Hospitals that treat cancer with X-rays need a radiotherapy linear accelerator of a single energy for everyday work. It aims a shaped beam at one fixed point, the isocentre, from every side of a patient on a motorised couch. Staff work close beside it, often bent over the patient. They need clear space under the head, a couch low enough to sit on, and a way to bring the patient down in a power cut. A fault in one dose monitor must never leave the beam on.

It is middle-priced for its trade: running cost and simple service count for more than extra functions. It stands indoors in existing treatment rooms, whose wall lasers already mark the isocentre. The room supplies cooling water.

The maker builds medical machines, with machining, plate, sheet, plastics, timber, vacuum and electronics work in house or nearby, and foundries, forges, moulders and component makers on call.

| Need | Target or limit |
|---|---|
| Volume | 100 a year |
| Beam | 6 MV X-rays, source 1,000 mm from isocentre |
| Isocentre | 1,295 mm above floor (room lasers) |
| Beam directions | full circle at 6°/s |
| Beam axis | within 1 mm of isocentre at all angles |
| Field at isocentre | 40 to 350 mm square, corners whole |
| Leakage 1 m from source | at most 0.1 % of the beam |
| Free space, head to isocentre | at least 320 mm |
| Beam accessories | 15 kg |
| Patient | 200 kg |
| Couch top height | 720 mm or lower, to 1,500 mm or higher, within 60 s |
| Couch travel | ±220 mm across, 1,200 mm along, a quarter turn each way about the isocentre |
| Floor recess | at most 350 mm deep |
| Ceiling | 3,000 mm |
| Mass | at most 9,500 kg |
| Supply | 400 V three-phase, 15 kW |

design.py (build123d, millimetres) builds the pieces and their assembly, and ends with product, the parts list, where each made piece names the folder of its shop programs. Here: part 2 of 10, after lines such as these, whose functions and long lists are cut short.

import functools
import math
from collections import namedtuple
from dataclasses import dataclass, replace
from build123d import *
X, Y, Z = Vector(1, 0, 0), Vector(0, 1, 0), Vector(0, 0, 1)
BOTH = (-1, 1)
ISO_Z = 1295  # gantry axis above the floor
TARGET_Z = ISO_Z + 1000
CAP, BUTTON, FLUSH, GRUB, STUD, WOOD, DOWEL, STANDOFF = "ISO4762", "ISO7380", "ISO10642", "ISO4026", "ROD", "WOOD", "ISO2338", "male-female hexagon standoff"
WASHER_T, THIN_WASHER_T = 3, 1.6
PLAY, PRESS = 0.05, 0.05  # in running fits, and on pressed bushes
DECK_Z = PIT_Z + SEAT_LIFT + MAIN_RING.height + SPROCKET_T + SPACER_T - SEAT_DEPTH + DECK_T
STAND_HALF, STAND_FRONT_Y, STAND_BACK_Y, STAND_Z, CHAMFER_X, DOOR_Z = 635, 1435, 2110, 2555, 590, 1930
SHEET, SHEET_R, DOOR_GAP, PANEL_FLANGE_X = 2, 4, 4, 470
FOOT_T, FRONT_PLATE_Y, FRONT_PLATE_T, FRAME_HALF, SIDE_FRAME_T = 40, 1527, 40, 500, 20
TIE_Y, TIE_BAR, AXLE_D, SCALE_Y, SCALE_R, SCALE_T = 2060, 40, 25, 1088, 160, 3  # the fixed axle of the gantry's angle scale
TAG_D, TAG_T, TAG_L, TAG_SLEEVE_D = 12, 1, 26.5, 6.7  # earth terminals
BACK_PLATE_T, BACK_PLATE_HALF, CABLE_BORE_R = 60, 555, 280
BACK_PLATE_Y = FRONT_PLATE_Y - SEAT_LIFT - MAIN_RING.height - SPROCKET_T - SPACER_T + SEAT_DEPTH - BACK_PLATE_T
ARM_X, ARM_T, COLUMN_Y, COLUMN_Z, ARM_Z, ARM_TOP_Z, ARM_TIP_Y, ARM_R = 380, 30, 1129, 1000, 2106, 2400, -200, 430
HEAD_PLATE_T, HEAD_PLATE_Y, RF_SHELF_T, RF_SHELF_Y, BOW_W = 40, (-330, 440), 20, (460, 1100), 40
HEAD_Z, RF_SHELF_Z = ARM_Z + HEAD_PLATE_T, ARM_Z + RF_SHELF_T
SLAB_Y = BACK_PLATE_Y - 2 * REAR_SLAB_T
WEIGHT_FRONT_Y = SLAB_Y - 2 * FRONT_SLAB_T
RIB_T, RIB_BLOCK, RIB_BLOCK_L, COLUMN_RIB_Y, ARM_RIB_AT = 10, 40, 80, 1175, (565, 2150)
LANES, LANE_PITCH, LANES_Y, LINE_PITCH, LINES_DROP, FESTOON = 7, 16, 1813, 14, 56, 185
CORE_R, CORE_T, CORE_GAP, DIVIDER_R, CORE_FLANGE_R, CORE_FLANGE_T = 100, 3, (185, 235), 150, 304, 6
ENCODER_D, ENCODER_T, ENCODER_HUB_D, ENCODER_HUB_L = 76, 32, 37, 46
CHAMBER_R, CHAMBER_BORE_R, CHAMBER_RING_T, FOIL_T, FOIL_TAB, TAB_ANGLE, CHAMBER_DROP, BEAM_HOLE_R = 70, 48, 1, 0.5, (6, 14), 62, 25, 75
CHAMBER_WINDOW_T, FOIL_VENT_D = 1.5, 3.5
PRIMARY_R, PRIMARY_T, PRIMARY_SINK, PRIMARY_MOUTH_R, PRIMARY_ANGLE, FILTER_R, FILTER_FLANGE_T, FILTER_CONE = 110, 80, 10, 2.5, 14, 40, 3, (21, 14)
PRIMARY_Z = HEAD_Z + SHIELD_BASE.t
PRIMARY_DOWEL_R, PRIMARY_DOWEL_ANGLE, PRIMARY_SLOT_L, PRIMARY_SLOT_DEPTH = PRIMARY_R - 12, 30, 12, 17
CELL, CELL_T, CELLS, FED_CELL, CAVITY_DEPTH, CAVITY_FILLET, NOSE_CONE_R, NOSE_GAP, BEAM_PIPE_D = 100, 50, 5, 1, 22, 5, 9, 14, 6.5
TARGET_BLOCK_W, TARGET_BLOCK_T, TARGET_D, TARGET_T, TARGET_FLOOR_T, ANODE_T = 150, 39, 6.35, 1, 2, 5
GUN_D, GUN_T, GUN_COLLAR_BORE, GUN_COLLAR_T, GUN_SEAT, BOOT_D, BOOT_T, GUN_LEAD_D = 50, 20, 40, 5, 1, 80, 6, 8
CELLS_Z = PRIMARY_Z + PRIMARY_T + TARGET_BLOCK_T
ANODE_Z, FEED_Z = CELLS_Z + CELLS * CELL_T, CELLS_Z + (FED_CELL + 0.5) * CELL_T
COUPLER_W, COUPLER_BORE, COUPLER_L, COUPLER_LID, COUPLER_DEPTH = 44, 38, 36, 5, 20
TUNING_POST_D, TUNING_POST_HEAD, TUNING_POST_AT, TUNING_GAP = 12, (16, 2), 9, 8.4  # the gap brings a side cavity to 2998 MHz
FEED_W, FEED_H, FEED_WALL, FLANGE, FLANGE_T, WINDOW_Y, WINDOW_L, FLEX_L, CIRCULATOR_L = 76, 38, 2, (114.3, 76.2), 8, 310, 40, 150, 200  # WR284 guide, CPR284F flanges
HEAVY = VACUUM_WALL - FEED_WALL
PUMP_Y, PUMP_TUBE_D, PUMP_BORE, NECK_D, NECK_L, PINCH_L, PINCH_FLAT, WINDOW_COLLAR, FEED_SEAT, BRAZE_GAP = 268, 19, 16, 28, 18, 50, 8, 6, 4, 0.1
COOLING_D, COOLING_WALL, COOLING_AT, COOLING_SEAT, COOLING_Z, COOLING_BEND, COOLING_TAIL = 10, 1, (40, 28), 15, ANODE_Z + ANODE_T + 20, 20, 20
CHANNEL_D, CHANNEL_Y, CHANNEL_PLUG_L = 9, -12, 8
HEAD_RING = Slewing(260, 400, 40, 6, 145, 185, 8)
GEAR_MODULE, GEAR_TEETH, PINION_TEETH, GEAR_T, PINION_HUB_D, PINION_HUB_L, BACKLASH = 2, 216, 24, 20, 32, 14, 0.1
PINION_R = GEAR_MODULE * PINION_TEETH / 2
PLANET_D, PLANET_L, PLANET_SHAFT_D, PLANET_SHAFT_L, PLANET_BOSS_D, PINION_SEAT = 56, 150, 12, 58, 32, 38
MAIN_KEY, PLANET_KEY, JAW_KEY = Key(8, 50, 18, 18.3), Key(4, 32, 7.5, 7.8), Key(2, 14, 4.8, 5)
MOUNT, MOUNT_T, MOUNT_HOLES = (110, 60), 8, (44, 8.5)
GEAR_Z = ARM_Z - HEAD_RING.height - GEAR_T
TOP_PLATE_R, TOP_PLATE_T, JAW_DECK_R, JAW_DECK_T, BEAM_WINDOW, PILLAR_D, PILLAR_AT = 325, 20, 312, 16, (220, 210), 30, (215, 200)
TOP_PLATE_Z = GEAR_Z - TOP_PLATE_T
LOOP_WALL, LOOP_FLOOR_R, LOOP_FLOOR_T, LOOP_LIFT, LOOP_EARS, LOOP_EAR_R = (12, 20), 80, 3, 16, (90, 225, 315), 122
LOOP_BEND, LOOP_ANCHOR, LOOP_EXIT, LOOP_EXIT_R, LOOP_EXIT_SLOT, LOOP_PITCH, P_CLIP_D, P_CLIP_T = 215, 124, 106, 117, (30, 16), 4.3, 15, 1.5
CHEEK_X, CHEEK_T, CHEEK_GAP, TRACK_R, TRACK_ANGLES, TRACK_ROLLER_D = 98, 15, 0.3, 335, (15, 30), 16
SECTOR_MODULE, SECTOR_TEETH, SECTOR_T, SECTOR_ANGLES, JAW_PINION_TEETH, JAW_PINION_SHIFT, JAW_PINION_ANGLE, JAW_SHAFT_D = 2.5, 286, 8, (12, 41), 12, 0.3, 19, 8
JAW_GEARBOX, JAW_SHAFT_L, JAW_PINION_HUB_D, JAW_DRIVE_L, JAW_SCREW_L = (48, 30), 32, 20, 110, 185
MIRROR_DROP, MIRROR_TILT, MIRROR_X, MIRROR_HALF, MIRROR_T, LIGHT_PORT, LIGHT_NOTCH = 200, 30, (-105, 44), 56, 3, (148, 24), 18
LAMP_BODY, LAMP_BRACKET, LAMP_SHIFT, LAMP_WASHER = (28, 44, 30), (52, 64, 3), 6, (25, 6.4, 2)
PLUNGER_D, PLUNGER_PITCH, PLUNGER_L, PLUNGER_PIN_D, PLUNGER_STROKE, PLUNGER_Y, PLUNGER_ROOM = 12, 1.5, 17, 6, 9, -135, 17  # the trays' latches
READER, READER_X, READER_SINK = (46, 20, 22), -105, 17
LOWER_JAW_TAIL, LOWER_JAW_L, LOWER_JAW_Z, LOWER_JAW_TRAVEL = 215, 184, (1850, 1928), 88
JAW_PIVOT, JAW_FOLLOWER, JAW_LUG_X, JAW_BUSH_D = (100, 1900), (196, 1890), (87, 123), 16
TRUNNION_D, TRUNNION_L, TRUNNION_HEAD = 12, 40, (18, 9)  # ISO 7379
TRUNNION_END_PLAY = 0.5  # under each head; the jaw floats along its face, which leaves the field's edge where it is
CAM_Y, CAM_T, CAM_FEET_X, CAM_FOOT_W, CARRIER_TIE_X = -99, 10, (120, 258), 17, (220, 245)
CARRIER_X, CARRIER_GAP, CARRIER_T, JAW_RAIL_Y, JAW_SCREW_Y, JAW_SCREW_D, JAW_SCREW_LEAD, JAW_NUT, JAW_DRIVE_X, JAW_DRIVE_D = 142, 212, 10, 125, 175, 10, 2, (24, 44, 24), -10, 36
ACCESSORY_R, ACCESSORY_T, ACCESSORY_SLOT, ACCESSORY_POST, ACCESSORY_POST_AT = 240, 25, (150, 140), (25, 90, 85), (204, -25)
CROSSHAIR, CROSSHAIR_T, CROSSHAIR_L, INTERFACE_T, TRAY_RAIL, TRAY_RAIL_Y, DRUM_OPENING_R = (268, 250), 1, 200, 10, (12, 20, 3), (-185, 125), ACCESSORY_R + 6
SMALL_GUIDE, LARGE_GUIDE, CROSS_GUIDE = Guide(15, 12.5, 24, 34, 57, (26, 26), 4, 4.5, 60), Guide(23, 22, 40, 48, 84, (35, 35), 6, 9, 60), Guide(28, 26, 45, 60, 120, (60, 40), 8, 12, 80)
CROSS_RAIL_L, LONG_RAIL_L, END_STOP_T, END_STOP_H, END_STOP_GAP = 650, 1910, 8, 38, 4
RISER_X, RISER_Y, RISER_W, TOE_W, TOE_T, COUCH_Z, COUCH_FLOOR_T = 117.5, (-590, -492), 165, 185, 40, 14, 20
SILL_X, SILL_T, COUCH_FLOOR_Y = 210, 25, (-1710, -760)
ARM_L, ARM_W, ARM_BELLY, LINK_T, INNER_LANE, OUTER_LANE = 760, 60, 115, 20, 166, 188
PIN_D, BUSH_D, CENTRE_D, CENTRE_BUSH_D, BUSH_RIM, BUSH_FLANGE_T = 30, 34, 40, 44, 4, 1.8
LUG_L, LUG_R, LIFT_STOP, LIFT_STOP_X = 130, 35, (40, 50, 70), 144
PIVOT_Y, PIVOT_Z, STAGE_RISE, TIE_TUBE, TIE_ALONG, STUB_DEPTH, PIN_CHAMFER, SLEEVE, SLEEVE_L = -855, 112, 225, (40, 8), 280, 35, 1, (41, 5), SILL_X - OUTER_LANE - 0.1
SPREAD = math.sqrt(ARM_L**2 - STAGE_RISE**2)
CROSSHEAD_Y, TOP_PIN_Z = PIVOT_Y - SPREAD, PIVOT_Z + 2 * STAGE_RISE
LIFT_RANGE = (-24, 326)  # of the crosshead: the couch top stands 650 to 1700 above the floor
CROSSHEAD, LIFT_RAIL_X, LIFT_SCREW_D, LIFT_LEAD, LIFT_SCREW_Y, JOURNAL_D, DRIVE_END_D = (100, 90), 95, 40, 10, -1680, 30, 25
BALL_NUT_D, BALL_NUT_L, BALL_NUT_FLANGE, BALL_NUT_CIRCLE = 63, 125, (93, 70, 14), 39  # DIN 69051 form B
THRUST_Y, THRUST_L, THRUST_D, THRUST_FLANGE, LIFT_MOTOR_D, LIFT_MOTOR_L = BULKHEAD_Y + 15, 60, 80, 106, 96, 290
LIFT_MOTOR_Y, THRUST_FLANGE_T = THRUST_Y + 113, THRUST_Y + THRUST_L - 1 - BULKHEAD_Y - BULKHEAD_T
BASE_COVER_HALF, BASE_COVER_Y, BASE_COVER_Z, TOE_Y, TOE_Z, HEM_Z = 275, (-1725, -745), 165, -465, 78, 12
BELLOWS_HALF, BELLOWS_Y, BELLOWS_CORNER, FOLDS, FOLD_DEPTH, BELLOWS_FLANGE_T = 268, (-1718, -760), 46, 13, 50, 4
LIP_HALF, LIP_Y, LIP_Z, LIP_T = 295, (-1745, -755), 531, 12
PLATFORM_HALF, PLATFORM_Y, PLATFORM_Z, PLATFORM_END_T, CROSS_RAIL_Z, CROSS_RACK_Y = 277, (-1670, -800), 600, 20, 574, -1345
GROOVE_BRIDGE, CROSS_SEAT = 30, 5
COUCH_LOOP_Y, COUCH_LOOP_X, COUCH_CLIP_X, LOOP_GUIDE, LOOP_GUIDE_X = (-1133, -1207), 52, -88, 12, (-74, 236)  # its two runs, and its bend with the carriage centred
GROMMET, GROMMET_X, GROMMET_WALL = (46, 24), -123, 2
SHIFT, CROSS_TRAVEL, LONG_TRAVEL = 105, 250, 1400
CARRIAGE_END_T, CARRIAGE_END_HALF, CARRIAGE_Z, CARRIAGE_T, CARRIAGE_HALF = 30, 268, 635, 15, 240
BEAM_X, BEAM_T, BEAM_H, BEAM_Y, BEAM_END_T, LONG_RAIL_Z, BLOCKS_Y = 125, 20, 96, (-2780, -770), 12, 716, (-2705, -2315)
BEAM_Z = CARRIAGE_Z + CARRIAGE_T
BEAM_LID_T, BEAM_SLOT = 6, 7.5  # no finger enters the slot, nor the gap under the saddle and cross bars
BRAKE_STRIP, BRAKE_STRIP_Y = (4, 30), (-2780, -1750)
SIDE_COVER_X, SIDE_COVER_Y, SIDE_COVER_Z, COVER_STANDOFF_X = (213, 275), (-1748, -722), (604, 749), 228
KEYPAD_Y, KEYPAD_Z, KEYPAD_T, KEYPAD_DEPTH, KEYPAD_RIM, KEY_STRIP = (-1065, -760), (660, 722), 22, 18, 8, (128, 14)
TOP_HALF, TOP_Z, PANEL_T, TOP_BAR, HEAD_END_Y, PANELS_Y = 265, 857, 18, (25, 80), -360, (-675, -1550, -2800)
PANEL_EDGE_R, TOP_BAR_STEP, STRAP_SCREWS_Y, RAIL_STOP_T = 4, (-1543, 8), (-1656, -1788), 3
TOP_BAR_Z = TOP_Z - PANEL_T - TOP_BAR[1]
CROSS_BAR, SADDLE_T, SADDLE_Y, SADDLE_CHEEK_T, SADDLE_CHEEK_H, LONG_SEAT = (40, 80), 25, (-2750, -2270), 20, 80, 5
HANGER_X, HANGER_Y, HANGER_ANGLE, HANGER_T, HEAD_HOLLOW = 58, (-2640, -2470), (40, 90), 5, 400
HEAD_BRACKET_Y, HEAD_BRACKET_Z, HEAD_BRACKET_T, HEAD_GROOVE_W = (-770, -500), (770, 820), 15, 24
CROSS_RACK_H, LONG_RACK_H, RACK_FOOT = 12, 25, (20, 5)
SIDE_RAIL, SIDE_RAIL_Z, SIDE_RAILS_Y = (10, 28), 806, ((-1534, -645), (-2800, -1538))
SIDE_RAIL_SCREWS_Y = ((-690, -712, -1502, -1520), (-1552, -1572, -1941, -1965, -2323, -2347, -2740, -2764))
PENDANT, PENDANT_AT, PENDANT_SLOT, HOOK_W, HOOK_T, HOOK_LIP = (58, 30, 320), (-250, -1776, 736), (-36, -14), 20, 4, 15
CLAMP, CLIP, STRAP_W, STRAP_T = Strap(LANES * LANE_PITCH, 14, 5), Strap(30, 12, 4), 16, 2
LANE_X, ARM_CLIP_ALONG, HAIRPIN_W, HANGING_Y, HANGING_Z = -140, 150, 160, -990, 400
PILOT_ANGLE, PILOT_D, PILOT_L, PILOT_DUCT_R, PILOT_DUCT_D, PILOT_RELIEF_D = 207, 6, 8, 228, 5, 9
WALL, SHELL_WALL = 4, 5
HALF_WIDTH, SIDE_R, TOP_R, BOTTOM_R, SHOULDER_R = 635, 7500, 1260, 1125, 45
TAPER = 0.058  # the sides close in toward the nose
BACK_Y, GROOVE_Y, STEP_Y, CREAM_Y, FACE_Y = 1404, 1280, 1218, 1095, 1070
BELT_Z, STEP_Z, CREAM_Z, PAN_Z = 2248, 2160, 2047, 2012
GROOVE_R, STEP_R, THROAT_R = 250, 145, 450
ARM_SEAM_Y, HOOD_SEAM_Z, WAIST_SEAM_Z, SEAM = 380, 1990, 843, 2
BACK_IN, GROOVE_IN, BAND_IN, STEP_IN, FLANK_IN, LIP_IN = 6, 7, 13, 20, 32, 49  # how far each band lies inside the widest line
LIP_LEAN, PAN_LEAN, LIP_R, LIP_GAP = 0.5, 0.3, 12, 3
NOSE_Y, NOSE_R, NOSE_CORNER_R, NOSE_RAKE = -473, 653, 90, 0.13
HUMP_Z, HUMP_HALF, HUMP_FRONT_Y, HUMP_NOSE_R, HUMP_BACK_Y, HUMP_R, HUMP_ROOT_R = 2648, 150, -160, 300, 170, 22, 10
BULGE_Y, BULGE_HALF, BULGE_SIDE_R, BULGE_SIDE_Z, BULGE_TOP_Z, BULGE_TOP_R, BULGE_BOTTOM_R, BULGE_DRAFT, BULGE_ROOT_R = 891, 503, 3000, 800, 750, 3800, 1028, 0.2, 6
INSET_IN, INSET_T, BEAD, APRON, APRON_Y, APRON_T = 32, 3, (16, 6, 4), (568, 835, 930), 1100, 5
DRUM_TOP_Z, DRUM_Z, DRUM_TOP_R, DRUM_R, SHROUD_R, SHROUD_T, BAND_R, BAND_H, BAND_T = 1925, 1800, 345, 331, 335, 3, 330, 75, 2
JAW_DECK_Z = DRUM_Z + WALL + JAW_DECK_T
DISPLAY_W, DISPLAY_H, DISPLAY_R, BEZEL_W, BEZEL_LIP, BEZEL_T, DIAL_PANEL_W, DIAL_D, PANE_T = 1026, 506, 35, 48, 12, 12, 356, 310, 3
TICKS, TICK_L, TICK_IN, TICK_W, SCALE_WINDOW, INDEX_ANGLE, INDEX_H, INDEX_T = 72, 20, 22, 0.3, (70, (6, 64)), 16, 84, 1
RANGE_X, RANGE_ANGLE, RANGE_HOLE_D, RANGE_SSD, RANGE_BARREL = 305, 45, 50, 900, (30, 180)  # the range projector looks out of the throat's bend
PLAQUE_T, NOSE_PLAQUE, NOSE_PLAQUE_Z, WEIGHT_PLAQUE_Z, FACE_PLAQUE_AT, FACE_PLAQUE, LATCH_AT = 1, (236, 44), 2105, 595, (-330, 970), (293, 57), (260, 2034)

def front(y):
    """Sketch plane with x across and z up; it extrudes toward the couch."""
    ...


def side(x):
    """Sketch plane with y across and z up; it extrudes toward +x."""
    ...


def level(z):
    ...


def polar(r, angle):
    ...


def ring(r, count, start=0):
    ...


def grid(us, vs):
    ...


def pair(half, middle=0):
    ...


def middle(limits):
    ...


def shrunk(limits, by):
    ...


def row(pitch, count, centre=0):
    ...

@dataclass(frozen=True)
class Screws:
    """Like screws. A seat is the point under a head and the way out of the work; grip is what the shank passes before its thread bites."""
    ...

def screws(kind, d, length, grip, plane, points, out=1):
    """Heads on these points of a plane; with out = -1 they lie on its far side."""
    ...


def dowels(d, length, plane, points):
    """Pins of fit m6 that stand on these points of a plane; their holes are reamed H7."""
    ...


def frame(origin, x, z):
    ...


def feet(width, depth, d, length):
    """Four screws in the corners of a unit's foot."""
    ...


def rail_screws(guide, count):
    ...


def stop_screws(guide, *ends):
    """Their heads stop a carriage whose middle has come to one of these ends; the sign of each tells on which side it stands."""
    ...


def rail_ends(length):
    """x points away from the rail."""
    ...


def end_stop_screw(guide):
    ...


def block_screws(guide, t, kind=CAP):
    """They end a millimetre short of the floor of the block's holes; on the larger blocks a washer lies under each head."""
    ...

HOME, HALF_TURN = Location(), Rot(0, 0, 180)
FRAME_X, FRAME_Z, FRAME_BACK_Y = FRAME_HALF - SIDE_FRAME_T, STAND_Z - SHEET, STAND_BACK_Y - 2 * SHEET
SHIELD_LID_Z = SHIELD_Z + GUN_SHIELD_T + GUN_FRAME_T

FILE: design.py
CHAMBER_STANDOFFS = screws(STANDOFF, 5, CHAMBER_DROP, 0, level(PRIMARY_Z), ring(CHAMBER_R - 9, 4, 45), -1)
CHAMBER_SCREWS = CHAMBER_STANDOFFS.topped(CAP, 16, 4 * CHAMBER_RING_T + 3 * FOIL_T + 2 * CHAMBER_WINDOW_T)
CHAMBER_RINGS_Z = [PRIMARY_Z - CHAMBER_DROP - CHAMBER_WINDOW_T - CHAMBER_RING_T - k * (CHAMBER_RING_T + FOIL_T) for k in range(4)]
FOILS_Z = [z - FOIL_T for z in CHAMBER_RINGS_Z[:-1]]
CHAMBER_WINDOWS_Z = (CHAMBER_RINGS_Z[0] + CHAMBER_RING_T, CHAMBER_RINGS_Z[-1] - CHAMBER_WINDOW_T)
PRIMARY, FILTER = Pos(0, 0, PRIMARY_Z), Pos(0, 0, PRIMARY_Z + FILTER_FLANGE_T)
PRIMARY_SCREWS = screws(CAP, 8, 90, PRIMARY_T - PRIMARY_SINK, level(PRIMARY_T - PRIMARY_SINK), [polar(PRIMARY_R - 12, a) for a in (0, 180, 240, 300)])
PRIMARY_DOWELS = dowels(10, 40, level(-25), ring(PRIMARY_DOWEL_R, 2, PRIMARY_DOWEL_ANGLE))
FILTER_SCREWS = screws(CAP, 4, 12, FILTER_FLANGE_T, level(-FILTER_FLANGE_T), ring(FILTER_R - 7, 3), -1)
GUIDE = Pos(0, 0, PRIMARY_Z + PRIMARY_T)
GUIDE_SCREWS = screws(CAP, 8, 55, TARGET_BLOCK_T, level(TARGET_BLOCK_T), grid(pair(64), pair(41)))
GUIDE_DOWELS = dowels(6, 30, level(-18), grid(pair(64), [10]))
PRIMARY_THREADS = [s.within(PRIMARY) for s in (FILTER_SCREWS.at(FILTER), GUIDE_SCREWS.at(GUIDE), CHAMBER_STANDOFFS)]
TARGET_SEAT = TARGET_Z - GUIDE.position.Z
CHANNEL_MOUTHS = [at for s in BOTH for at in (frame((s * TARGET_BLOCK_W / 2, CHANNEL_Y, TARGET_SEAT), Z, X * -s), frame((s * COOLING_AT[0], s * CELL / 2, TARGET_SEAT), Z, Y * -s))]
CELL_PLACES = [Pos(0, 0, CELLS_Z + k * CELL_T) * Rot(0, 0, 180 * ((k - FED_CELL) % 2)) for k in range(CELLS)]
COUPLER = frame((CELL / 2, 0, CELL_T / 2), Y, X)
TUNING_POSTS = [frame((0, s * COUPLER_W / 2, TUNING_POST_AT), X, Y * -s) for s in BOTH]
ANODE = Pos(0, 0, ANODE_Z)
GUN_COLLAR = ANODE * Pos(0, 0, ANODE_T - GUN_SEAT)
GUN = GUN_COLLAR * Pos(0, 0, GUN_COLLAR_T)
FEED, NECK = frame((0, WINDOW_Y, FEED_Z), X, -Y), Pos(0, PUMP_Y, FEED_Z + FEED_H / 2 + HEAVY)
ION_PUMP, PINCH_OFF = NECK * Pos(0, 0, NECK_L), frame((PUMP_BORE / 2, 0, NECK_L / 2), Y, X)
FLANGE_HOLES = grid(pair(48.6), pair(14.7)) + grid(row(32.5, 3), pair(29.6))
FLANGE_SCREWS = screws(CAP, 6, 2 * FLANGE_T, FLANGE_T, front(FLANGE_T), FLANGE_HOLES, -1)
FLEX, CIRCULATOR, MAGNETRON = [Pos(0, WINDOW_Y + WINDOW_L + y, FEED_Z) for y in (0, FLEX_L, FLEX_L + CIRCULATOR_L)]
PROBES, GAS_PORT_Y = [(x, 26, FEED_H / 2 + 12) for x in pair(16)], CIRCULATOR.position.Y + 26
CIRCULATOR_FOOT, MAGNET_FOOT = Pos(0, CIRCULATOR_L - 110, RF_SHELF_Z - FEED_Z), Pos(0, 200, RF_SHELF_Z - FEED_Z)
CIRCULATOR_FEET, MAGNET_FEET = feet(180, 180, 8, 20), feet(380, 220, 8, 20)
RF_SCREWS = CIRCULATOR_FEET.at(CIRCULATOR * CIRCULATOR_FOOT) + MAGNET_FEET.at(MAGNETRON * MAGNET_FOOT)
MODULATOR, PULSE_TANK = [frame((0, BACK_PLATE_Y, z), X, -Y) for z in (1880, 2260)]
MODULATOR_FEET, PULSE_TANK_FEET = feet(700, 380, 10, 25), feet(440, 260, 10, 25)
PULSE_SCREWS = MODULATOR_FEET.at(MODULATOR) + PULSE_TANK_FEET.at(PULSE_TANK)
DOSE_BOARD, *HEAD_DRIVERS = [Pos(-290, y, RF_SHELF_Z) for y in row(200, 3, middle(RF_SHELF_Y))]
BACKUP_BOARD, TUNER_UNIT = [Pos(290, y, RF_SHELF_Z) for y in row(200, 3, middle(RF_SHELF_Y))[:2]]
THROAT_FACE_R, RANGE_NORMAL = THROAT_R - 29, Vector(0, *polar(1, RANGE_ANGLE))
RANGE_HOLE = Vector(RANGE_X, FACE_Y - THROAT_FACE_R, PAN_Z - THROAT_FACE_R) + RANGE_NORMAL * THROAT_FACE_R
RANGE_AIM = (Z * (TARGET_Z - RANGE_SSD) - RANGE_HOLE).normalized()
RANGE_POST = RANGE_HOLE - RANGE_AIM * (RANGE_BARREL[1] - 17)
PROJECTOR = frame((ARM_X, RANGE_POST.Y, RANGE_POST.Z), X.cross(RANGE_AIM), -X)
TUNER_FEET, PROJECTOR_FEET = feet(90, 190, 5, 12), feet(80, 60, 5, 12)
SHELF_UNIT_SCREWS = TUNER_FEET.at(TUNER_UNIT) + PROJECTOR_FEET.at(PROJECTOR)
WIND_UP = frame((0, BACK_PLATE_Y + BACK_PLATE_T, ISO_Z), X, -Y)
DIVIDERS_Y = row(LANE_PITCH, LANES + 1, LANES_Y + SHEET / 2)
CORE_L = DIVIDERS_Y[-1] - WIND_UP.position.Y - CORE_FLANGE_T
WIND_UP_SCREWS = screws(CAP, 6, 16, CORE_FLANGE_T, level(-CORE_FLANGE_T), ring(CORE_FLANGE_R - 11, 6), -1)
ENCODER_SCREWS = screws(CAP, 4, 40, ENCODER_T, level(ENCODER_T), ring(ENCODER_D / 2 - 7, 2))
ENCODER_GRUB = screws(GRUB, 4, 6, 0, side(AXLE_D / 2 + 6), [(0, ENCODER_HUB_L - 5)]).at(Rot(0, 0, 90))

# Gantry covers
SHROUD_Z, GRILLE_X, RIB_X = DRUM_TOP_Z + 3, (DISPLAY_W / 2 - BEZEL_W + DIAL_PANEL_W / 2) / 2, ARM_X + ARM_T + 4
BOW_ANGLES, BACK_PLATE_REAR = (75, 84, 96, 105), front(BACK_PLATE_Y + BACK_PLATE_T)
HEAD_HOOD_SCREWS, REAR_HOOD_SCREWS = [Screws(BUTTON, 5, 12, WALL, tuple((Vector(0, y, ISO_Z) + out * TOP_R, out) for a in BOW_ANGLES for out in [X.rotate(Axis.Y, -a)])) for y in pair(BOW_W / 4, ARM_SEAM_Y)]
TRAY_STANDOFFS = screws(STANDOFF, 6, 15, 0, BACK_PLATE_REAR, grid(pair(535), (850, 1295, 1750)), -1)
HOOD_STANDOFFS = screws(STANDOFF, 6, 20, 0, BACK_PLATE_REAR, grid(pair(280), (2080, 2330)), -1)
HUMP_STANDOFFS = screws(STANDOFF, 6, HUMP_Z - WALL - SHIELD_LID_Z, 0, level(SHIELD_LID_Z), grid(pair(90), [-98]))
SKIRT_STANDOFFS = screws(STANDOFF, 6, ARM_Z - CREAM_Z - WALL, 0, level(ARM_Z), grid(pair(362), (-120, 330)), -1)
PAN_STANDOFFS = screws(STANDOFF, 6, ARM_Z - PAN_Z - WALL, 0, level(ARM_Z), grid(pair(300), (-220, 330)), -1)
THROAT_STANDOFFS = screws(STANDOFF, 6, ARM_Z - PAN_Z - WALL, 0, level(ARM_Z), grid(pair(300), [415]), -1)
BEZEL_STANDOFFS = screws(STANDOFF, 6, COLUMN_Y - FACE_Y - WALL, 0, front(COLUMN_Y), grid(pair(ARM_X + ARM_T / 2), pair(DISPLAY_H / 2 - 18, ISO_Z)))
APRON_STANDOFFS = screws(STANDOFF, 6, SLAB_Y - APRON_Y - APRON_T, 0, front(SLAB_Y), grid(pair(450), [910]))
WEIGHT_STANDOFFS = screws(STANDOFF, 6, WEIGHT_FRONT_Y - BULGE_Y - WALL, 0, front(WEIGHT_FRONT_Y), [(-420, 650), (420, 650), (-330, 420), (330, 420)])
SKIRT_SCREWS, PAN_SCREWS, THROAT_SCREWS = [s.topped(BUTTON, 16, WALL + THIN_WASHER_T) for s in (SKIRT_STANDOFFS, PAN_STANDOFFS, THROAT_STANDOFFS)]
TRAY_SCREWS, HOOD_BACK_SCREWS, HUMP_SCREWS = [s.topped(FLUSH, 12, WALL) for s in (TRAY_STANDOFFS, HOOD_STANDOFFS, HUMP_STANDOFFS)]
BEZEL_SCREWS, APRON_SCREWS, WEIGHT_COVER_SCREWS = BEZEL_STANDOFFS.topped(FLUSH, 25, BEZEL_T + WALL), APRON_STANDOFFS.topped(BUTTON, 16, APRON_T + THIN_WASHER_T), WEIGHT_STANDOFFS.topped(FLUSH, 12, WALL)
RIB_BLOCK_SCREWS = screws(CAP, 6, 25, RIB_T + THIN_WASHER_T, level(RIB_T + THIN_WASHER_T), grid([0], pair(25)))
RIB_BLOCK_X = ARM_X + ARM_T + RIB_BLOCK / 2
COLUMN_BLOCKS = [Pos(s * RIB_BLOCK_X, COLUMN_RIB_Y, ISO_Z - RIB_T / 2) for s in BOTH]
ARM_BLOCKS = [frame((s * RIB_BLOCK_X, ARM_RIB_AT[0] + RIB_T / 2, ARM_RIB_AT[1]), X, -Y) for s in BOTH]
COLUMN_RIB_SCREWS, ARM_RIB_SCREWS = RIB_BLOCK_SCREWS.at(*COLUMN_BLOCKS), RIB_BLOCK_SCREWS.at(*ARM_BLOCKS)
DISPLAY = frame((0, FACE_Y, ISO_Z), X, -Y)
INDEX_SCREWS = screws(BUTTON, 3, 10, SHROUD_T + INDEX_T + PLAY, side(SHROUD_R), [(0, INDEX_H - 6)]).at(*[Rot(0, 0, a) for a in pair(6)])
LATCH_X = HALF_WIDTH - SIDE_R + math.sqrt(SIDE_R**2 - (BELT_Z - ISO_Z) ** 2) - TAPER * (GROOVE_Y - LATCH_AT[0]) - LIP_IN - WALL * math.hypot(1, PAN_LEAN)
LATCH_BLOCKS = [Pos(s * LATCH_X, LATCH_AT[0], CREAM_Z) * Rot(0, 0, 90 - s * (90 + math.degrees(math.atan(TAPER)))) for s in BOTH]
LIP_NORMAL, LATCH_DROP = Vector(1, 0, -PAN_LEAN).normalized(), CREAM_Z - LATCH_AT[1] - 1

LATCH_SCREW = Screws(CAP, 6, 16, WALL, ((Vector(-PAN_LEAN * LATCH_DROP, 0, -LATCH_DROP) + LIP_NORMAL * WALL, LIP_NORMAL),))
LATCH_SCREWS = LATCH_SCREW.at(*LATCH_BLOCKS)
FLANK_LEAN = (FLANK_IN + 2 - STEP_IN) / (STEP_Z - 7 - CREAM_Z)
NOSE_PLAQUE_IN, NOSE_TILT = STEP_IN + FLANK_LEAN * (STEP_Z - 7 - NOSE_PLAQUE_Z), math.atan(FLANK_LEAN + NOSE_RAKE)
NOSE_PLAQUE_R = (NOSE_R - NOSE_PLAQUE_IN) / math.cos(NOSE_TILT)
NOSE_PLAQUE_PLACE = Pos(0, NOSE_Y + NOSE_PLAQUE_IN + NOSE_RAKE * (BELT_Z - 45 - NOSE_PLAQUE_Z) - PLAY, NOSE_PLAQUE_Z) * Rot(math.degrees(NOSE_TILT), 0, 0) * Pos(0, NOSE_PLAQUE_R, 0) * Rot(0, 0, -90 - math.degrees(NOSE_PLAQUE[0] / 2 / NOSE_PLAQUE_R))

# Planetary gearmotors of collimator and couch slides: z runs along the shaft from the motor's face
PLANET_REAR, PINION = Pos(0, 0, -PLANET_L) * Rot(180, 0, 0), Pos(0, 0, PINION_SEAT)
PLANET_SCREWS = screws(CAP, 5, 16, MOUNT_T, level(MOUNT_T), ring(22, 4, 45))
HANGER_MOTOR_SCREWS = screws(CAP, 5, 12, HANGER_T, level(HANGER_T), ring(22, 4, 45))
MOUNT_SCREWS = screws(CAP, 8, 20, MOUNT_T, level(MOUNT_T), grid(pair(MOUNT_HOLES[0]), [MOUNT_HOLES[1]]))
PINION_GRUB = screws(GRUB, 5, 8, -0.5, side(PLANET_KEY.top + 8), [(0, -PINION_HUB_L / 2)])

# Collimator
HEAD_BEARING = frame((0, 0, ARM_Z), X, -Z)
HEAD_MOTOR = frame((0, GEAR_MODULE * GEAR_TEETH / 2 + PINION_R, ARM_Z), -X, -Z)
HEAD_SEAT = HEAD_RING.height - HEAD_RING.step - 11
HEAD_RING_SCREWS = screws(CAP, 10, 40, HEAD_SEAT, level(ARM_Z - HEAD_SEAT), ring(HEAD_RING.outer_circle, HEAD_RING.holes, 22.5), -1)
GEAR_DOWELS = dowels(8, 50, level(GEAR_Z - 15), ring(HEAD_RING.inner_circle, 2, 35))
GEAR_HOLES = ring(HEAD_RING.inner_circle, HEAD_RING.holes, 22.5)
GEAR_SCREWS = screws(CAP, 10, 60, HEAD_SEAT + GEAR_T, level(GEAR_Z + GEAR_T + HEAD_SEAT), [p for p in GEAR_HOLES if abs(p[0]) > CHEEK_X])
SHORT_GEAR_SCREWS = screws(CAP, 10, 40, HEAD_SEAT, level(GEAR_Z + GEAR_T + HEAD_SEAT), [p for p in GEAR_HOLES if abs(p[0]) < CHEEK_X])  # over the upper jaws they end in the gear
TOP_PLATE_SCREWS = screws(CAP, 10, 40, TOP_PLATE_T, level(TOP_PLATE_Z), ring(HEAD_RING.outer_circle, 4, 45), -1)
LOOP_Z = GEAR_Z + GEAR_T + LOOP_LIFT + LOOP_FLOOR_T
LOOP_STANDOFFS = screws(STANDOFF, 3, LOOP_LIFT, 0, level(GEAR_Z + GEAR_T), [polar(LOOP_EAR_R, a) for a in LOOP_EARS])
LOOP_FLOOR_SCREWS = LOOP_STANDOFFS.topped(FLUSH, 8, LOOP_FLOOR_T)
LOOP_WALL_SCREWS = screws(FLUSH, 3, 30, LOOP_WALL[1], level(ARM_Z - LOOP_WALL[1]), ring(BEAM_HOLE_R + LOOP_WALL[0] / 2, 3, 30), -1)
LOOP_CLIP = Rot(0, 0, LOOP_ANCHOR) * Pos(LOOP_EXIT_R + 2 - P_CLIP_D, 0, LOOP_Z)
LOOP_CLIP_SCREW = screws(BUTTON, 4, 10, 2 * P_CLIP_T, level(2 * P_CLIP_T), [(0, 0)])
PILLARS = grid(pair(PILLAR_AT[0]), pair(PILLAR_AT[1]))
PILLAR_SCREWS = screws(FLUSH, 10, 40, TOP_PLATE_T, level(GEAR_Z), PILLARS)
JAW_DECK_SCREWS = screws(FLUSH, 10, 35, JAW_DECK_T, level(JAW_DECK_Z - JAW_DECK_T), PILLARS, -1)
PAIR = [HOME, HALF_TURN]  # the second jaw of each pair is the first, turned about the beam
CHEEK_SCREWS = screws(FLUSH, 6, 30, TOP_PLATE_T, level(GEAR_Z), grid([CHEEK_X + CHEEK_T / 2], (-58, -36, 36, 58)))
SWING = frame((0, 0, TARGET_Z), -Z, X)  # angles are measured from the beam toward +y
JAW_X = (CHEEK_GAP - CHEEK_X, CHEEK_X - CHEEK_GAP - SECTOR_T)
TRACK = [polar(TRACK_R, a) for a in TRACK_ANGLES]
ROLLER_STUDS = screws(CAP, 6, 16, SECTOR_T, level(JAW_X[1] + SECTOR_T), TRACK) + screws(CAP, 6, 16, 0, level(JAW_X[0]), TRACK, -1)
JAW_PINION_R, SECTOR_R = SECTOR_MODULE * JAW_PINION_TEETH / 2, SECTOR_MODULE * SECTOR_TEETH / 2
JAW_MESH = polar(SECTOR_R + JAW_PINION_R, JAW_PINION_ANGLE)
JAW_MOTOR = SWING * Pos(*JAW_MESH, CHEEK_X + CHEEK_T) * Rot(0, 180, 0)
JAW_SHAFT = JAW_MOTOR * Rot(0, 0, 180 - JAW_PINION_ANGLE)
JAW_PINION, JAW_REAR = Pos(0, 0, CHEEK_T + 0.5), Pos(0, 0, -JAW_GEARBOX[1]) * Rot(180, 0, 0)
JAW_MOTOR_SCREWS = screws(CAP, 4, 40, JAW_GEARBOX[1], level(-JAW_GEARBOX[1]), [(-19, -19), (-19, 19), (19, -19)], -1)
JAW_GRUB = screws(GRUB, 4, 5, -0.2, side(JAW_KEY.top + 5), [(0, SECTOR_T + 4)])
JAW_RAILS = [Pos(0, y, JAW_DECK_Z) for y in pair(JAW_RAIL_Y)]
JAW_RAIL_SCREWS = rail_screws(SMALL_GUIDE, 6)
JAW_STOPS = stop_screws(SMALL_GUIDE, *[(s * x, s * way) for s in BOTH for x, way in ((CARRIER_X, 1), (CARRIER_X - LOWER_JAW_TRAVEL, -1))])
JAW_BLOCKS = [at * Pos(CARRIER_X, 0, 0) for at in JAW_RAILS]
CARRIER_SCREWS = block_screws(SMALL_GUIDE, CARRIER_T)
CARRIER_Z = JAW_DECK_Z + SMALL_GUIDE.height
PIVOT_POINT, FOLLOWER_POINT = [Vector(x, 0, z) for x, z in (JAW_PIVOT, JAW_FOLLOWER)]
TRUNNIONS = screws(CAP, 10, 16, 0, front(-LOWER_JAW_L / 2), [JAW_PIVOT]) + screws(CAP, 10, 16, 0, front(LOWER_JAW_L / 2), [JAW_PIVOT], -1)
FOLLOWER_STUD = screws(CAP, ROLLER_STUDS.d, ROLLER_STUDS.length, 0, front(-LOWER_JAW_L / 2), [JAW_FOLLOWER])
JAW_BUSHES = [at * Pos(0, 0, TRUNNION_L - TRUNNION_END_PLAY - BUSH_FLANGE_T) for at in TRUNNIONS.places]
JAW_LUGS = [Pos(0, y, 0) for y in pair(JAW_BUSHES[1].position.Y - LINK_T / 2)]
LOWER_JAW_SCREWS = screws(FLUSH, 6, 25, CARRIER_T, level(CARRIER_Z), grid(shrunk(JAW_LUG_X, 9), [0]), -1)
CAM_SCREWS = screws(FLUSH, 6, 25, JAW_DECK_T, level(JAW_DECK_Z - JAW_DECK_T), grid(CAM_FEET_X, [CAM_Y]), -1)
JAW_DRIVE = frame((JAW_DRIVE_X, JAW_SCREW_Y, CARRIER_Z + CARRIER_T + JAW_NUT[2] / 2), Y, X)
JAW_NUT_PLACE, JAW_DRIVE_REAR = JAW_DRIVE * Pos(0, 0, CARRIER_X - JAW_DRIVE_X), Pos(0, 0, -JAW_DRIVE_L) * Rot(180, 0, 0)
JAW_NUT_SCREWS = screws(CAP, 5, 30, JAW_NUT[2], level(CARRIER_Z + CARRIER_T + JAW_NUT[2]), grid([CARRIER_X], pair(15, JAW_SCREW_Y)))
DRIVE_ANGLE, DRIVE_ANGLE_W = (45, 70, 6), 50
DRIVE_FACE_SCREWS = screws(CAP, 4, 14, DRIVE_ANGLE[2], level(DRIVE_ANGLE[2]), ring(14, 2))
DRIVE_ANGLE_SCREWS = screws(CAP, 6, 16, DRIVE_ANGLE[2], level(JAW_DECK_Z + DRIVE_ANGLE[2]), grid([JAW_DRIVE_X + 28], pair(16, JAW_SCREW_Y)))
MIRROR_Z, LAMP_AIM = TARGET_Z - MIRROR_DROP, Z.rotate(Axis.Y, -2 * MIRROR_TILT)
FILAMENT = Z * MIRROR_Z - LAMP_AIM * MIRROR_DROP  # its image in the mirror lies on the target
MIRROR_SCREWS = screws(CAP, 4, 12, MIRROR_T, level(GEAR_Z + MIRROR_T), grid([MIRROR_X[0] + 8], pair(20)))
LAMP_BACK_X, LAMP_GRIP = FILAMENT.X + LAMP_BODY[0] / 2, LAMP_BRACKET[2] + LAMP_WASHER[2]
LAMP_BRACKET_PROFILE = [(LAMP_BACK_X + LAMP_BRACKET[0], TOP_PLATE_Z), (LAMP_BACK_X, TOP_PLATE_Z, 2 * LAMP_BRACKET[2]), (LAMP_BACK_X, TOP_PLATE_Z - LAMP_BRACKET[0])]
LAMP_SCREWS = screws(CAP, 6, 14, LAMP_GRIP, side(LAMP_BACK_X + LAMP_GRIP), grid(pair(16), [FILAMENT.Z]))
LAMP_BRACKET_SCREWS = screws(CAP, 6, 14, LAMP_GRIP, level(TOP_PLATE_Z - LAMP_GRIP), grid([LAMP_BACK_X + 32], pair(16)), -1)
INTERFACE_Z = JAW_DECK_Z - JAW_DECK_T - INTERFACE_T
UPPER_RING_Z = INTERFACE_Z - ACCESSORY_T
ACCESSORY_DOWELS = screws(DOWEL, 6, 30, 0, level(INTERFACE_Z + 2 * INTERFACE_T), grid(pair(200), [55]), -1)
CROSSHAIR_SCREWS = screws(BUTTON, 4, 10, CROSSHAIR_T, level(INTERFACE_Z - CROSSHAIR_T), grid(pair(122), pair(70)), -1)
DRUM_SCREWS = screws(FLUSH, 6, 12, WALL, level(DRUM_Z), ring(285, 4), -1)
LOWER_RING_Z = UPPER_RING_Z - ACCESSORY_POST[2] - ACCESSORY_T
UPPER_RING_SCREWS = screws(CAP, 8, 40, DRUM_Z + WALL - UPPER_RING_Z - 9, level(UPPER_RING_Z + 9), [(-185, -100), (185, -100), (-185, 100), (185, 100)], -1)
ACCESSORY_POSTS = [Pos(s * ACCESSORY_POST_AT[0], ACCESSORY_POST_AT[1], LOWER_RING_Z + ACCESSORY_T) for s in BOTH]
POST_SCREWS = screws(CAP, 8, 120, ACCESSORY_POST[2] + ACCESSORY_T - 9, level(9 - ACCESSORY_T), grid([0], pair(28)), -1)
TRAY_RAILS = [frame((s * ACCESSORY_SLOT[0], middle(TRAY_RAIL_Y), z + ACCESSORY_T / 2), Y * -s, X * -s) for z in (UPPER_RING_Z, LOWER_RING_Z) for s in BOTH]
TRAY_RAIL_SCREWS = screws(FLUSH, 4, 12, TRAY_RAIL[2], level(TRAY_RAIL[2]), grid(pair(90), [0]))
PLUNGER_X = TRAY_RAIL[2] - ACCESSORY_SLOT[0] - PLUNGER_L
PLUNGERS = [frame((PLUNGER_X, PLUNGER_Y, z + ACCESSORY_T / 2), Y, -X) for z in (UPPER_RING_Z, LOWER_RING_Z)]
READERS = [frame((READER_X, ACCESSORY_SLOT[1] + READER[2], z + ACCESSORY_T / 2), X, -Y) for z in (UPPER_RING_Z, LOWER_RING_Z)]
READER_SCREWS = screws(CAP, 4, 12, READER[2] - READER_SINK, level(READER[2] - READER_SINK), grid(pair(16), [0]))
PILOT_LAMP = Pos(0, 0, UPPER_RING_Z + ACCESSORY_T / 2) * Rot(0, 0, PILOT_ANGLE) * frame((ACCESSORY_R, 0, 0), Y, X)
PILOT_DUCT = polar(PILOT_DUCT_R, PILOT_ANGLE)

# Couch lift
COUCH_FLOOR_Z = COUCH_Z + COUCH_FLOOR_T
LIFT_MID = CROSSHEAD_Y + middle(LIFT_RANGE)
LIFT_RAILS = [frame((x, LIFT_MID, COUCH_FLOOR_Z), Y, Z) for x in pair(LIFT_RAIL_X)]
LIFT_RAIL_SCREWS = rail_screws(LARGE_GUIDE, 7)
LIFT_STOPS = [Pos(x, CROSSHEAD_Y + LIFT_RANGE[0] - (CROSSHEAD[0] + LIFT_STOP[1]) / 2, COUCH_FLOOR_Z) for x in pair(LIFT_STOP_X)]
LIFT_BLOCKS = [at * Pos(-middle(LIFT_RANGE), 0, 0) for at in LIFT_RAILS]
CROSSHEAD_PLACE = Pos(0, CROSSHEAD_Y, PIVOT_Z)
CROSSHEAD_SCREWS = block_screws(LARGE_GUIDE, CROSSHEAD[1]).at(*LIFT_BLOCKS)
CROSSHEAD_GRUBS = screws(GRUB, 8, 30, -8, level(PIVOT_Z + (PIN_D - PLAY) / 2 + 30), grid(pair(INNER_LANE - STUB_DEPTH / 2), [CROSSHEAD_Y]))
BALL_NUT, THRUST, LIFT_MOTOR = [frame((0, y, PIVOT_Z), X, -Y) for y in (CROSSHEAD_Y - CROSSHEAD[0] / 2, THRUST_Y, LIFT_MOTOR_Y)]
LIFT_REAR = Pos(0, 0, -LIFT_MOTOR_L) * Rot(180, 0, 0)
BALL_NUT_SCREWS = screws(CAP, 8, 30, BALL_NUT_FLANGE[2], level(BALL_NUT_FLANGE[2]), [polar(BALL_NUT_CIRCLE, a) for side_angle in (0, 180) for a in row(30, 4, side_angle)])
THRUST_SCREWS = screws(CAP, 10, 45, THRUST_FLANGE_T, level(1 - THRUST_L), grid(pair(42), pair(42)), -1)
LIFT_MOTOR_SCREWS = screws(CAP, 10, 25, 10, level(COUCH_FLOOR_Z + 10), grid(pair(66), (LIFT_MOTOR_Y + 20, LIFT_MOTOR_Y + 100)))
LIFT_GRUB = screws(GRUB, 6, 8, 0, side(JOURNAL_D / 2 - 0.4 + 8), [(0, 14)])
SLOPE = math.degrees(math.asin(STAGE_RISE / ARM_L))


def scissor(stage, rising):
    """The middle of an arm pair: x runs toward the gantry along the arms, z across the couch."""
    return frame((0, PIVOT_Y - SPREAD / 2, PIVOT_Z + (stage + 0.5) * STAGE_RISE), (0, *polar(1, rising * SLOPE)), X)


PIVOT_ARMS, PUSH_ARMS, HINGE_ARMS, SLIDE_ARMS = scissor(0, -1), scissor(0, 1), scissor(1, 1), scissor(1, -1)
EYES = pair(ARM_L / 2)
OUTER_ARMS, INNER_ARMS = [[Pos(0, 0, z) for z in (-lane - LINK_T, lane)] for lane in (OUTER_LANE, INNER_LANE)]
ARM_GRUBS = screws(GRUB, 8, 12, -4, front((PIN_D - PLAY) / 2 + 12), grid(EYES, [LINK_T / 2]), -1)
CENTRE_GRUB = screws(GRUB, 8, 30, CENTRE_D / 2 + 30 - ARM_BELLY / 2, front((CENTRE_D - PLAY) / 2 + 30), [(0, LINK_T / 2)], -1)
ARM_BUSHES, CENTRE_BUSHES = [[Pos(eye, 0, s * (INNER_LANE + LINK_T)) * Rot(90 - s * 90, 0, 0) for eye in eyes for s in BOTH] for eyes in (EYES, [0])]
LUG_BUSHES = [frame((s * (INNER_LANE + LINK_T), PIVOT_Y, PIVOT_Z), Y, X * s) for s in BOTH]
BASE_BUSHES, TOP_BUSHES, SLIDERS = [[frame((s * SILL_X, y, z), Y, X * -s) for s in BOTH] for y, z in ((PIVOT_Y, PIVOT_Z), (PIVOT_Y, TOP_PIN_Z), (CROSSHEAD_Y, TOP_PIN_Z))]
TOP_PIN_GRUBS = screws(GRUB, 8, 16, -6, level(TOP_PIN_Z + (PIN_D - PLAY) / 2 + 16), grid(pair(SILL_X + SILL_T / 2), [PIVOT_Y]))
BELLOWS_FOOT_SCREWS = screws(BUTTON, 5, 16, BELLOWS_FLANGE_T + WALL, level(BASE_COVER_Z + BELLOWS_FLANGE_T), grid(pair(SILL_X + SILL_T / 2), pair(300, middle(BELLOWS_Y))))
BELLOWS_TOP_SCREWS = screws(BUTTON, 5, 12, BELLOWS_FLANGE_T, level(LIP_Z - BELLOWS_FLANGE_T), grid(pair(BELLOWS_HALF + 7), pair(300, middle(BELLOWS_Y))), -1)

# Couch slides; carriage and top are dimensioned on the couch's centre line
CARRIAGE = Pos(SHIFT, 0, 0)
CROSS_RAILS = [frame((0, y, CROSS_RAIL_Z), X, Y * s) for y, s in zip(PLATFORM_Y, BOTH)]
CROSS_RAIL_SCREWS, CROSS_STOP_SCREWS = rail_screws(CROSS_GUIDE, 7), end_stop_screw(CROSS_GUIDE).at(*rail_ends(CROSS_RAIL_L))
CROSS_RACK = Pos(0, CROSS_RACK_Y, PLATFORM_Z)
CROSS_RACK_SCREWS = screws(BUTTON, 5, 16, RACK_FOOT[1] + SHEET, level(RACK_FOOT[1]), grid(pair(SILL_X + SILL_T / 2), [GEAR_T]))
PLATFORM_COVER_SCREWS = screws(BUTTON, 5, 10, SHEET, level(PLATFORM_Z), grid(pair(SILL_X + SILL_T / 2), (-1000, -1635)))
LOOP_GUIDES = [Pos(middle(LOOP_GUIDE_X), y - s * (9 + LOOP_GUIDE / 2), PLATFORM_Z) for y, s in zip(COUCH_LOOP_Y, BOTH)]
LOOP_GUIDE_SCREWS = screws(BUTTON, 4, 10, SHEET, level(-SHEET), grid(row(110, 3), [0]), -1)
GROMMET_PLACE = Pos(GROMMET_X, COUCH_LOOP_Y[0], PLATFORM_Z - SHEET / 2)
CARRIAGE_END_SCREWS = block_screws(CROSS_GUIDE, CARRIAGE_END_T - CROSS_SEAT)
CARRIAGE_Y = shrunk(PLATFORM_Y, CROSS_SEAT - CROSS_GUIDE.height - CARRIAGE_END_T)
CARRIAGE_SCREWS = screws(CAP, 8, 35, CARRIAGE_T, level(BEAM_Z), grid((-185, -30, 30, 185), shrunk(CARRIAGE_Y, CARRIAGE_END_T / 2)))  # their holes' play lets the carriage ends settle on the blocks
BEAM_SCREWS = screws(FLUSH, 8, 35, CARRIAGE_T, level(CARRIAGE_Z), grid(pair(BEAM_X + BEAM_T / 2), row(270, 8, middle(BEAM_Y))), -1)
BEAM_ENDS_Y = shrunk(BEAM_Y, BEAM_END_T / 2)
BEAM_END_SCREWS = screws(BUTTON, 5, 30, BEAM_T, side(BEAM_X + BEAM_T), grid(BEAM_ENDS_Y, pair(28, BEAM_Z + BEAM_H / 2))).both_sides()
BEAM_LID_SCREWS = screws(FLUSH, 6, 12, BEAM_LID_T, level(BEAM_Z + BEAM_H + BEAM_LID_T), grid(pair(BEAM_X + BEAM_T / 2), row(240, 9, middle(BEAM_Y))))
BRAKE_STRIP_SCREWS = screws(BUTTON, 5, 12, BRAKE_STRIP[0], side(BEAM_X + BEAM_T + BRAKE_STRIP[0]), grid(row(270, 4, middle(BRAKE_STRIP_Y)), [BEAM_Z + 8])).both_sides()
LONG_MID = middle(BLOCKS_Y) + LONG_TRAVEL / 2
LONG_RAILS = [frame((s * (BEAM_X + BEAM_T), LONG_MID, LONG_RAIL_Z), Y, X * s) for s in BOTH]
LONG_RAIL_SCREWS, LONG_STOP_SCREWS = rail_screws(LARGE_GUIDE, 31), end_stop_screw(LARGE_GUIDE).at(*rail_ends(LONG_RAIL_L))
LONG_BLOCKS = [at * Pos(y - LONG_MID, 0, 0) for at in LONG_RAILS for y in BLOCKS_Y]
CROSS_MOTOR = frame((0, CROSS_RACK_Y - PINION_SEAT - GEAR_T / 2, PLATFORM_Z + CROSS_RACK_H - GEAR_MODULE + PINION_R), -X, Y)
LONG_MOTOR = frame((HANGER_X, middle(BLOCKS_Y), BEAM_Z + LONG_RACK_H - GEAR_MODULE + PINION_R), Y, X)
LONG_RACK = frame((HANGER_X + PINION_SEAT + GEAR_T / 2, LONG_MID, BEAM_Z), Y, Z)
LONG_RACK_SCREWS = screws(BUTTON, 5, 16, RACK_FOOT[1], level(RACK_FOOT[1]), grid(row(280, 6), [GEAR_T]))
COUCH_DRIVER = Pos(-20, -920, BEAM_Z)
COVER_STANDOFFS = screws(STANDOFF, 6, SIDE_COVER_Z[1] - WALL - BEAM_Z, 0, level(BEAM_Z), grid(pair(COVER_STANDOFF_X), row(470, 3, -1230)))
SIDE_COVER_SCREWS = COVER_STANDOFFS.topped(FLUSH, 12, WALL)
KEYPAD_X = SIDE_COVER_X[1] - WALL
KEYPAD_FLOOR_X = KEYPAD_X - KEYPAD_DEPTH
COUCH_STOPS = [frame((s * KEYPAD_FLOOR_X, KEYPAD_Y[0] + 22, KEYPAD_Z[1] - 20), Y * s, X * s) for s in BOTH]
KEY_STRIPS = [frame((s * KEYPAD_FLOOR_X, y, KEYPAD_Z[0] + 13), Y * s, X * s) for s in BOTH for y in pair(72, middle(KEYPAD_Y))]
THUMBWHEELS = [frame((s * KEYPAD_FLOOR_X, middle(KEYPAD_Y) + 7, KEYPAD_Z[1] - 20), Y * s, X * s) for s in BOTH]
THUMBWHEEL_SCREWS = screws(BUTTON, 4, 12, 2 + KEYPAD_T - KEYPAD_DEPTH, level(2), grid((-40, 111), [9]))
HOOK_STANDOFFS = screws(STANDOFF, 6, 12, 0, front(CARRIAGE_Y[0]), grid([PENDANT_AT[0]], pair(15, CROSS_RAIL_Z + 3)))
HOOK_SCREWS = HOOK_STANDOFFS.topped(BUTTON, 12, HOOK_T)
SADDLE_CHEEK_X = BEAM_X + BEAM_T + LARGE_GUIDE.height
SADDLE_CHEEK_SCREWS = block_screws(LARGE_GUIDE, SADDLE_CHEEK_T, BUTTON)
SADDLE_SCREWS = screws(FLUSH, 8, 45, SADDLE_T, level(TOP_BAR_Z + SADDLE_T), grid(pair(SADDLE_CHEEK_X + SADDLE_CHEEK_T / 2), row(110, 4, middle(BLOCKS_Y))))
HANGER = frame((HANGER_X, HANGER_Y[0], TOP_BAR_Z), X, Y)
HANGER_SCREWS = screws(FLUSH, 6, SADDLE_T + HANGER_T, SADDLE_T, level(TOP_BAR_Z + SADDLE_T), grid([HANGER_X + 22], row(45, 4, middle(HANGER_Y))))
TOP_BAR_X = TOP_HALF - TOP_BAR[0]
CROSS_BARS_Y = (-1557, -1952, PANELS_Y[2] + CROSS_BAR[0] / 2)
CROSS_BAR_Z = TOP_Z - PANEL_T - CROSS_BAR[1] / 2
CROSS_BAR_SCREWS = screws(BUTTON, 6, 40, TOP_BAR[0], side(TOP_HALF), grid([y for bar in CROSS_BARS_Y for y in pair(11, bar)], [CROSS_BAR_Z - 16])).both_sides()
TOP_BAR_SCREWS = screws(BUTTON, 10, 50, TOP_BAR[0], side(TOP_HALF), grid(row(90, 5, middle(SADDLE_Y)), [TOP_BAR_Z + SADDLE_T / 2])).both_sides()
TOP_BAR_DOWELS = dowels(12, 2 * TOP_BAR[0], side(TOP_BAR_X - TOP_BAR[0]), grid(shrunk(SADDLE_Y, 25), [TOP_BAR_Z + SADDLE_T / 2])).both_sides()
FRONT_RAIL_SCREWS, REAR_RAIL_SCREWS = [screws(FLUSH, 6, 25, SIDE_RAIL[0], side(TOP_HALF + SIDE_RAIL[0]), grid(ys, [SIDE_RAIL_Z])).both_sides() for ys in SIDE_RAIL_SCREWS_Y]
TAN_PANEL_SCREWS, GREY_PANEL_SCREWS = [screws(FLUSH, 6, 30, PANEL_T, level(TOP_Z), grid(pair(TOP_HALF - TOP_BAR[0] / 2), shrunk(ends, 90))) for ends in (PANELS_Y[1::-1], PANELS_Y[:0:-1])]
HEAD_BRACKET_X = TOP_BAR_X - HEAD_BRACKET_T / 2
HEAD_END_SCREWS = screws(FLUSH, 6, 50, TOP_Z - HEAD_BRACKET_Z[1], level(TOP_Z), grid(pair(HEAD_BRACKET_X), pair(35, PANELS_Y[0] + 60)))
STRAP_SCREWS = screws(WOOD, 4, 25, 3, side(TOP_HALF), grid(STRAP_SCREWS_Y, [TOP_Z - PANEL_T + 7])).both_sides()  # the patient's strap is fixed under them

RAIL_STOPS = [frame((s * (TOP_HALF + SIDE_RAIL[0]), SIDE_RAILS_Y[0][1] - SIDE_RAIL[1] / 2, SIDE_RAIL_Z), Y * s, X * s) for s in BOTH]
RAIL_STOP_SCREWS = screws(FLUSH, 4, 12, RAIL_STOP_T, level(RAIL_STOP_T), grid([0], pair(7)))
CROSS_BARS = [Pos(0, y, CROSS_BAR_Z) for y in CROSS_BARS_Y]

# Straps that hold the cables on both sides of each moving joint: z is out of the surface, y along the cables
CLAMPS = [frame((FRAME_X, LANES_Y, ISO_Z), Y, -X), *[frame((s * ARM_X, 1240, 1560), Y, X * -s) for s in BOTH]]
ARM_CLIPS = [frame((along, 0, LINK_T), Y, Z) for along in pair(ARM_CLIP_ALONG)]
CLIPS = [Pos(0, 390, HEAD_Z), Pos(0, -430, DECK_Z), frame((-85, -830, COUCH_FLOOR_Z), Y, Z), Pos(SHIFT - 60, LONG_MID, BEAM_Z), frame((SHIFT + HANGER_X, HANGER_Y[0] + 20, 708), Z, -X),
         frame((SHIFT + COUCH_CLIP_X, COUCH_LOOP_Y[1], CARRIAGE_Z), Y, -Z), frame((COUCH_CLIP_X, COUCH_LOOP_Y[0], PLATFORM_Z), Y, Z), *[HINGE_ARMS * INNER_ARMS[0] * at for at in ARM_CLIPS]]
CLAMP_SCREWS, CLIP_SCREWS = [screws(BUTTON, s.d, 10, STRAP_T, level(STRAP_T), grid(pair(s.w / 2 + 10), [0])) for s in (CLAMP, CLIP)]
PLATFORM_CLIP_SCREWS = replace(CLIP_SCREWS, grip=STRAP_T + SHEET).at(CLIPS[6])
EARTH_TAGS = [frame((-110, 1610, FOOT_T), Y, Z), *[frame((s * FRAME_HALF, 2060, 1100), -Z, X * s) for s in BOTH], frame((ARM_X, 1288, 1680), -Z, -X)]
DOOR_TAGS = [frame((s * 560, STAND_BACK_Y - SHEET, 800), Z, -Y) for s in BOTH]
COUCH_TAGS = DECK_TAG, LIFT_TAG, PLATFORM_TAG, CARRIAGE_TAG, TOP_TAG = [frame((-70, -470, DECK_Z), X, Z), frame((-90, -785, COUCH_FLOOR_Z), X, Z), frame((-40, PLATFORM_Y[0] + PLATFORM_END_T, 586), -X, Y),
                                                                      frame((SHIFT - 110, -1155, BEAM_Z), X, Z), frame((SHIFT + HANGER_X + HANGER_T, HANGER_Y[0] + 60, 720), -Y, X)]
EARTH_SCREW, DOOR_EARTH_SCREW = screws(CAP, 6, 10, TAG_T, level(TAG_T), [(0, 0)]), screws(BUTTON, 6, 12, SHEET + TAG_T, level(-SHEET), [(0, 0)], -1)
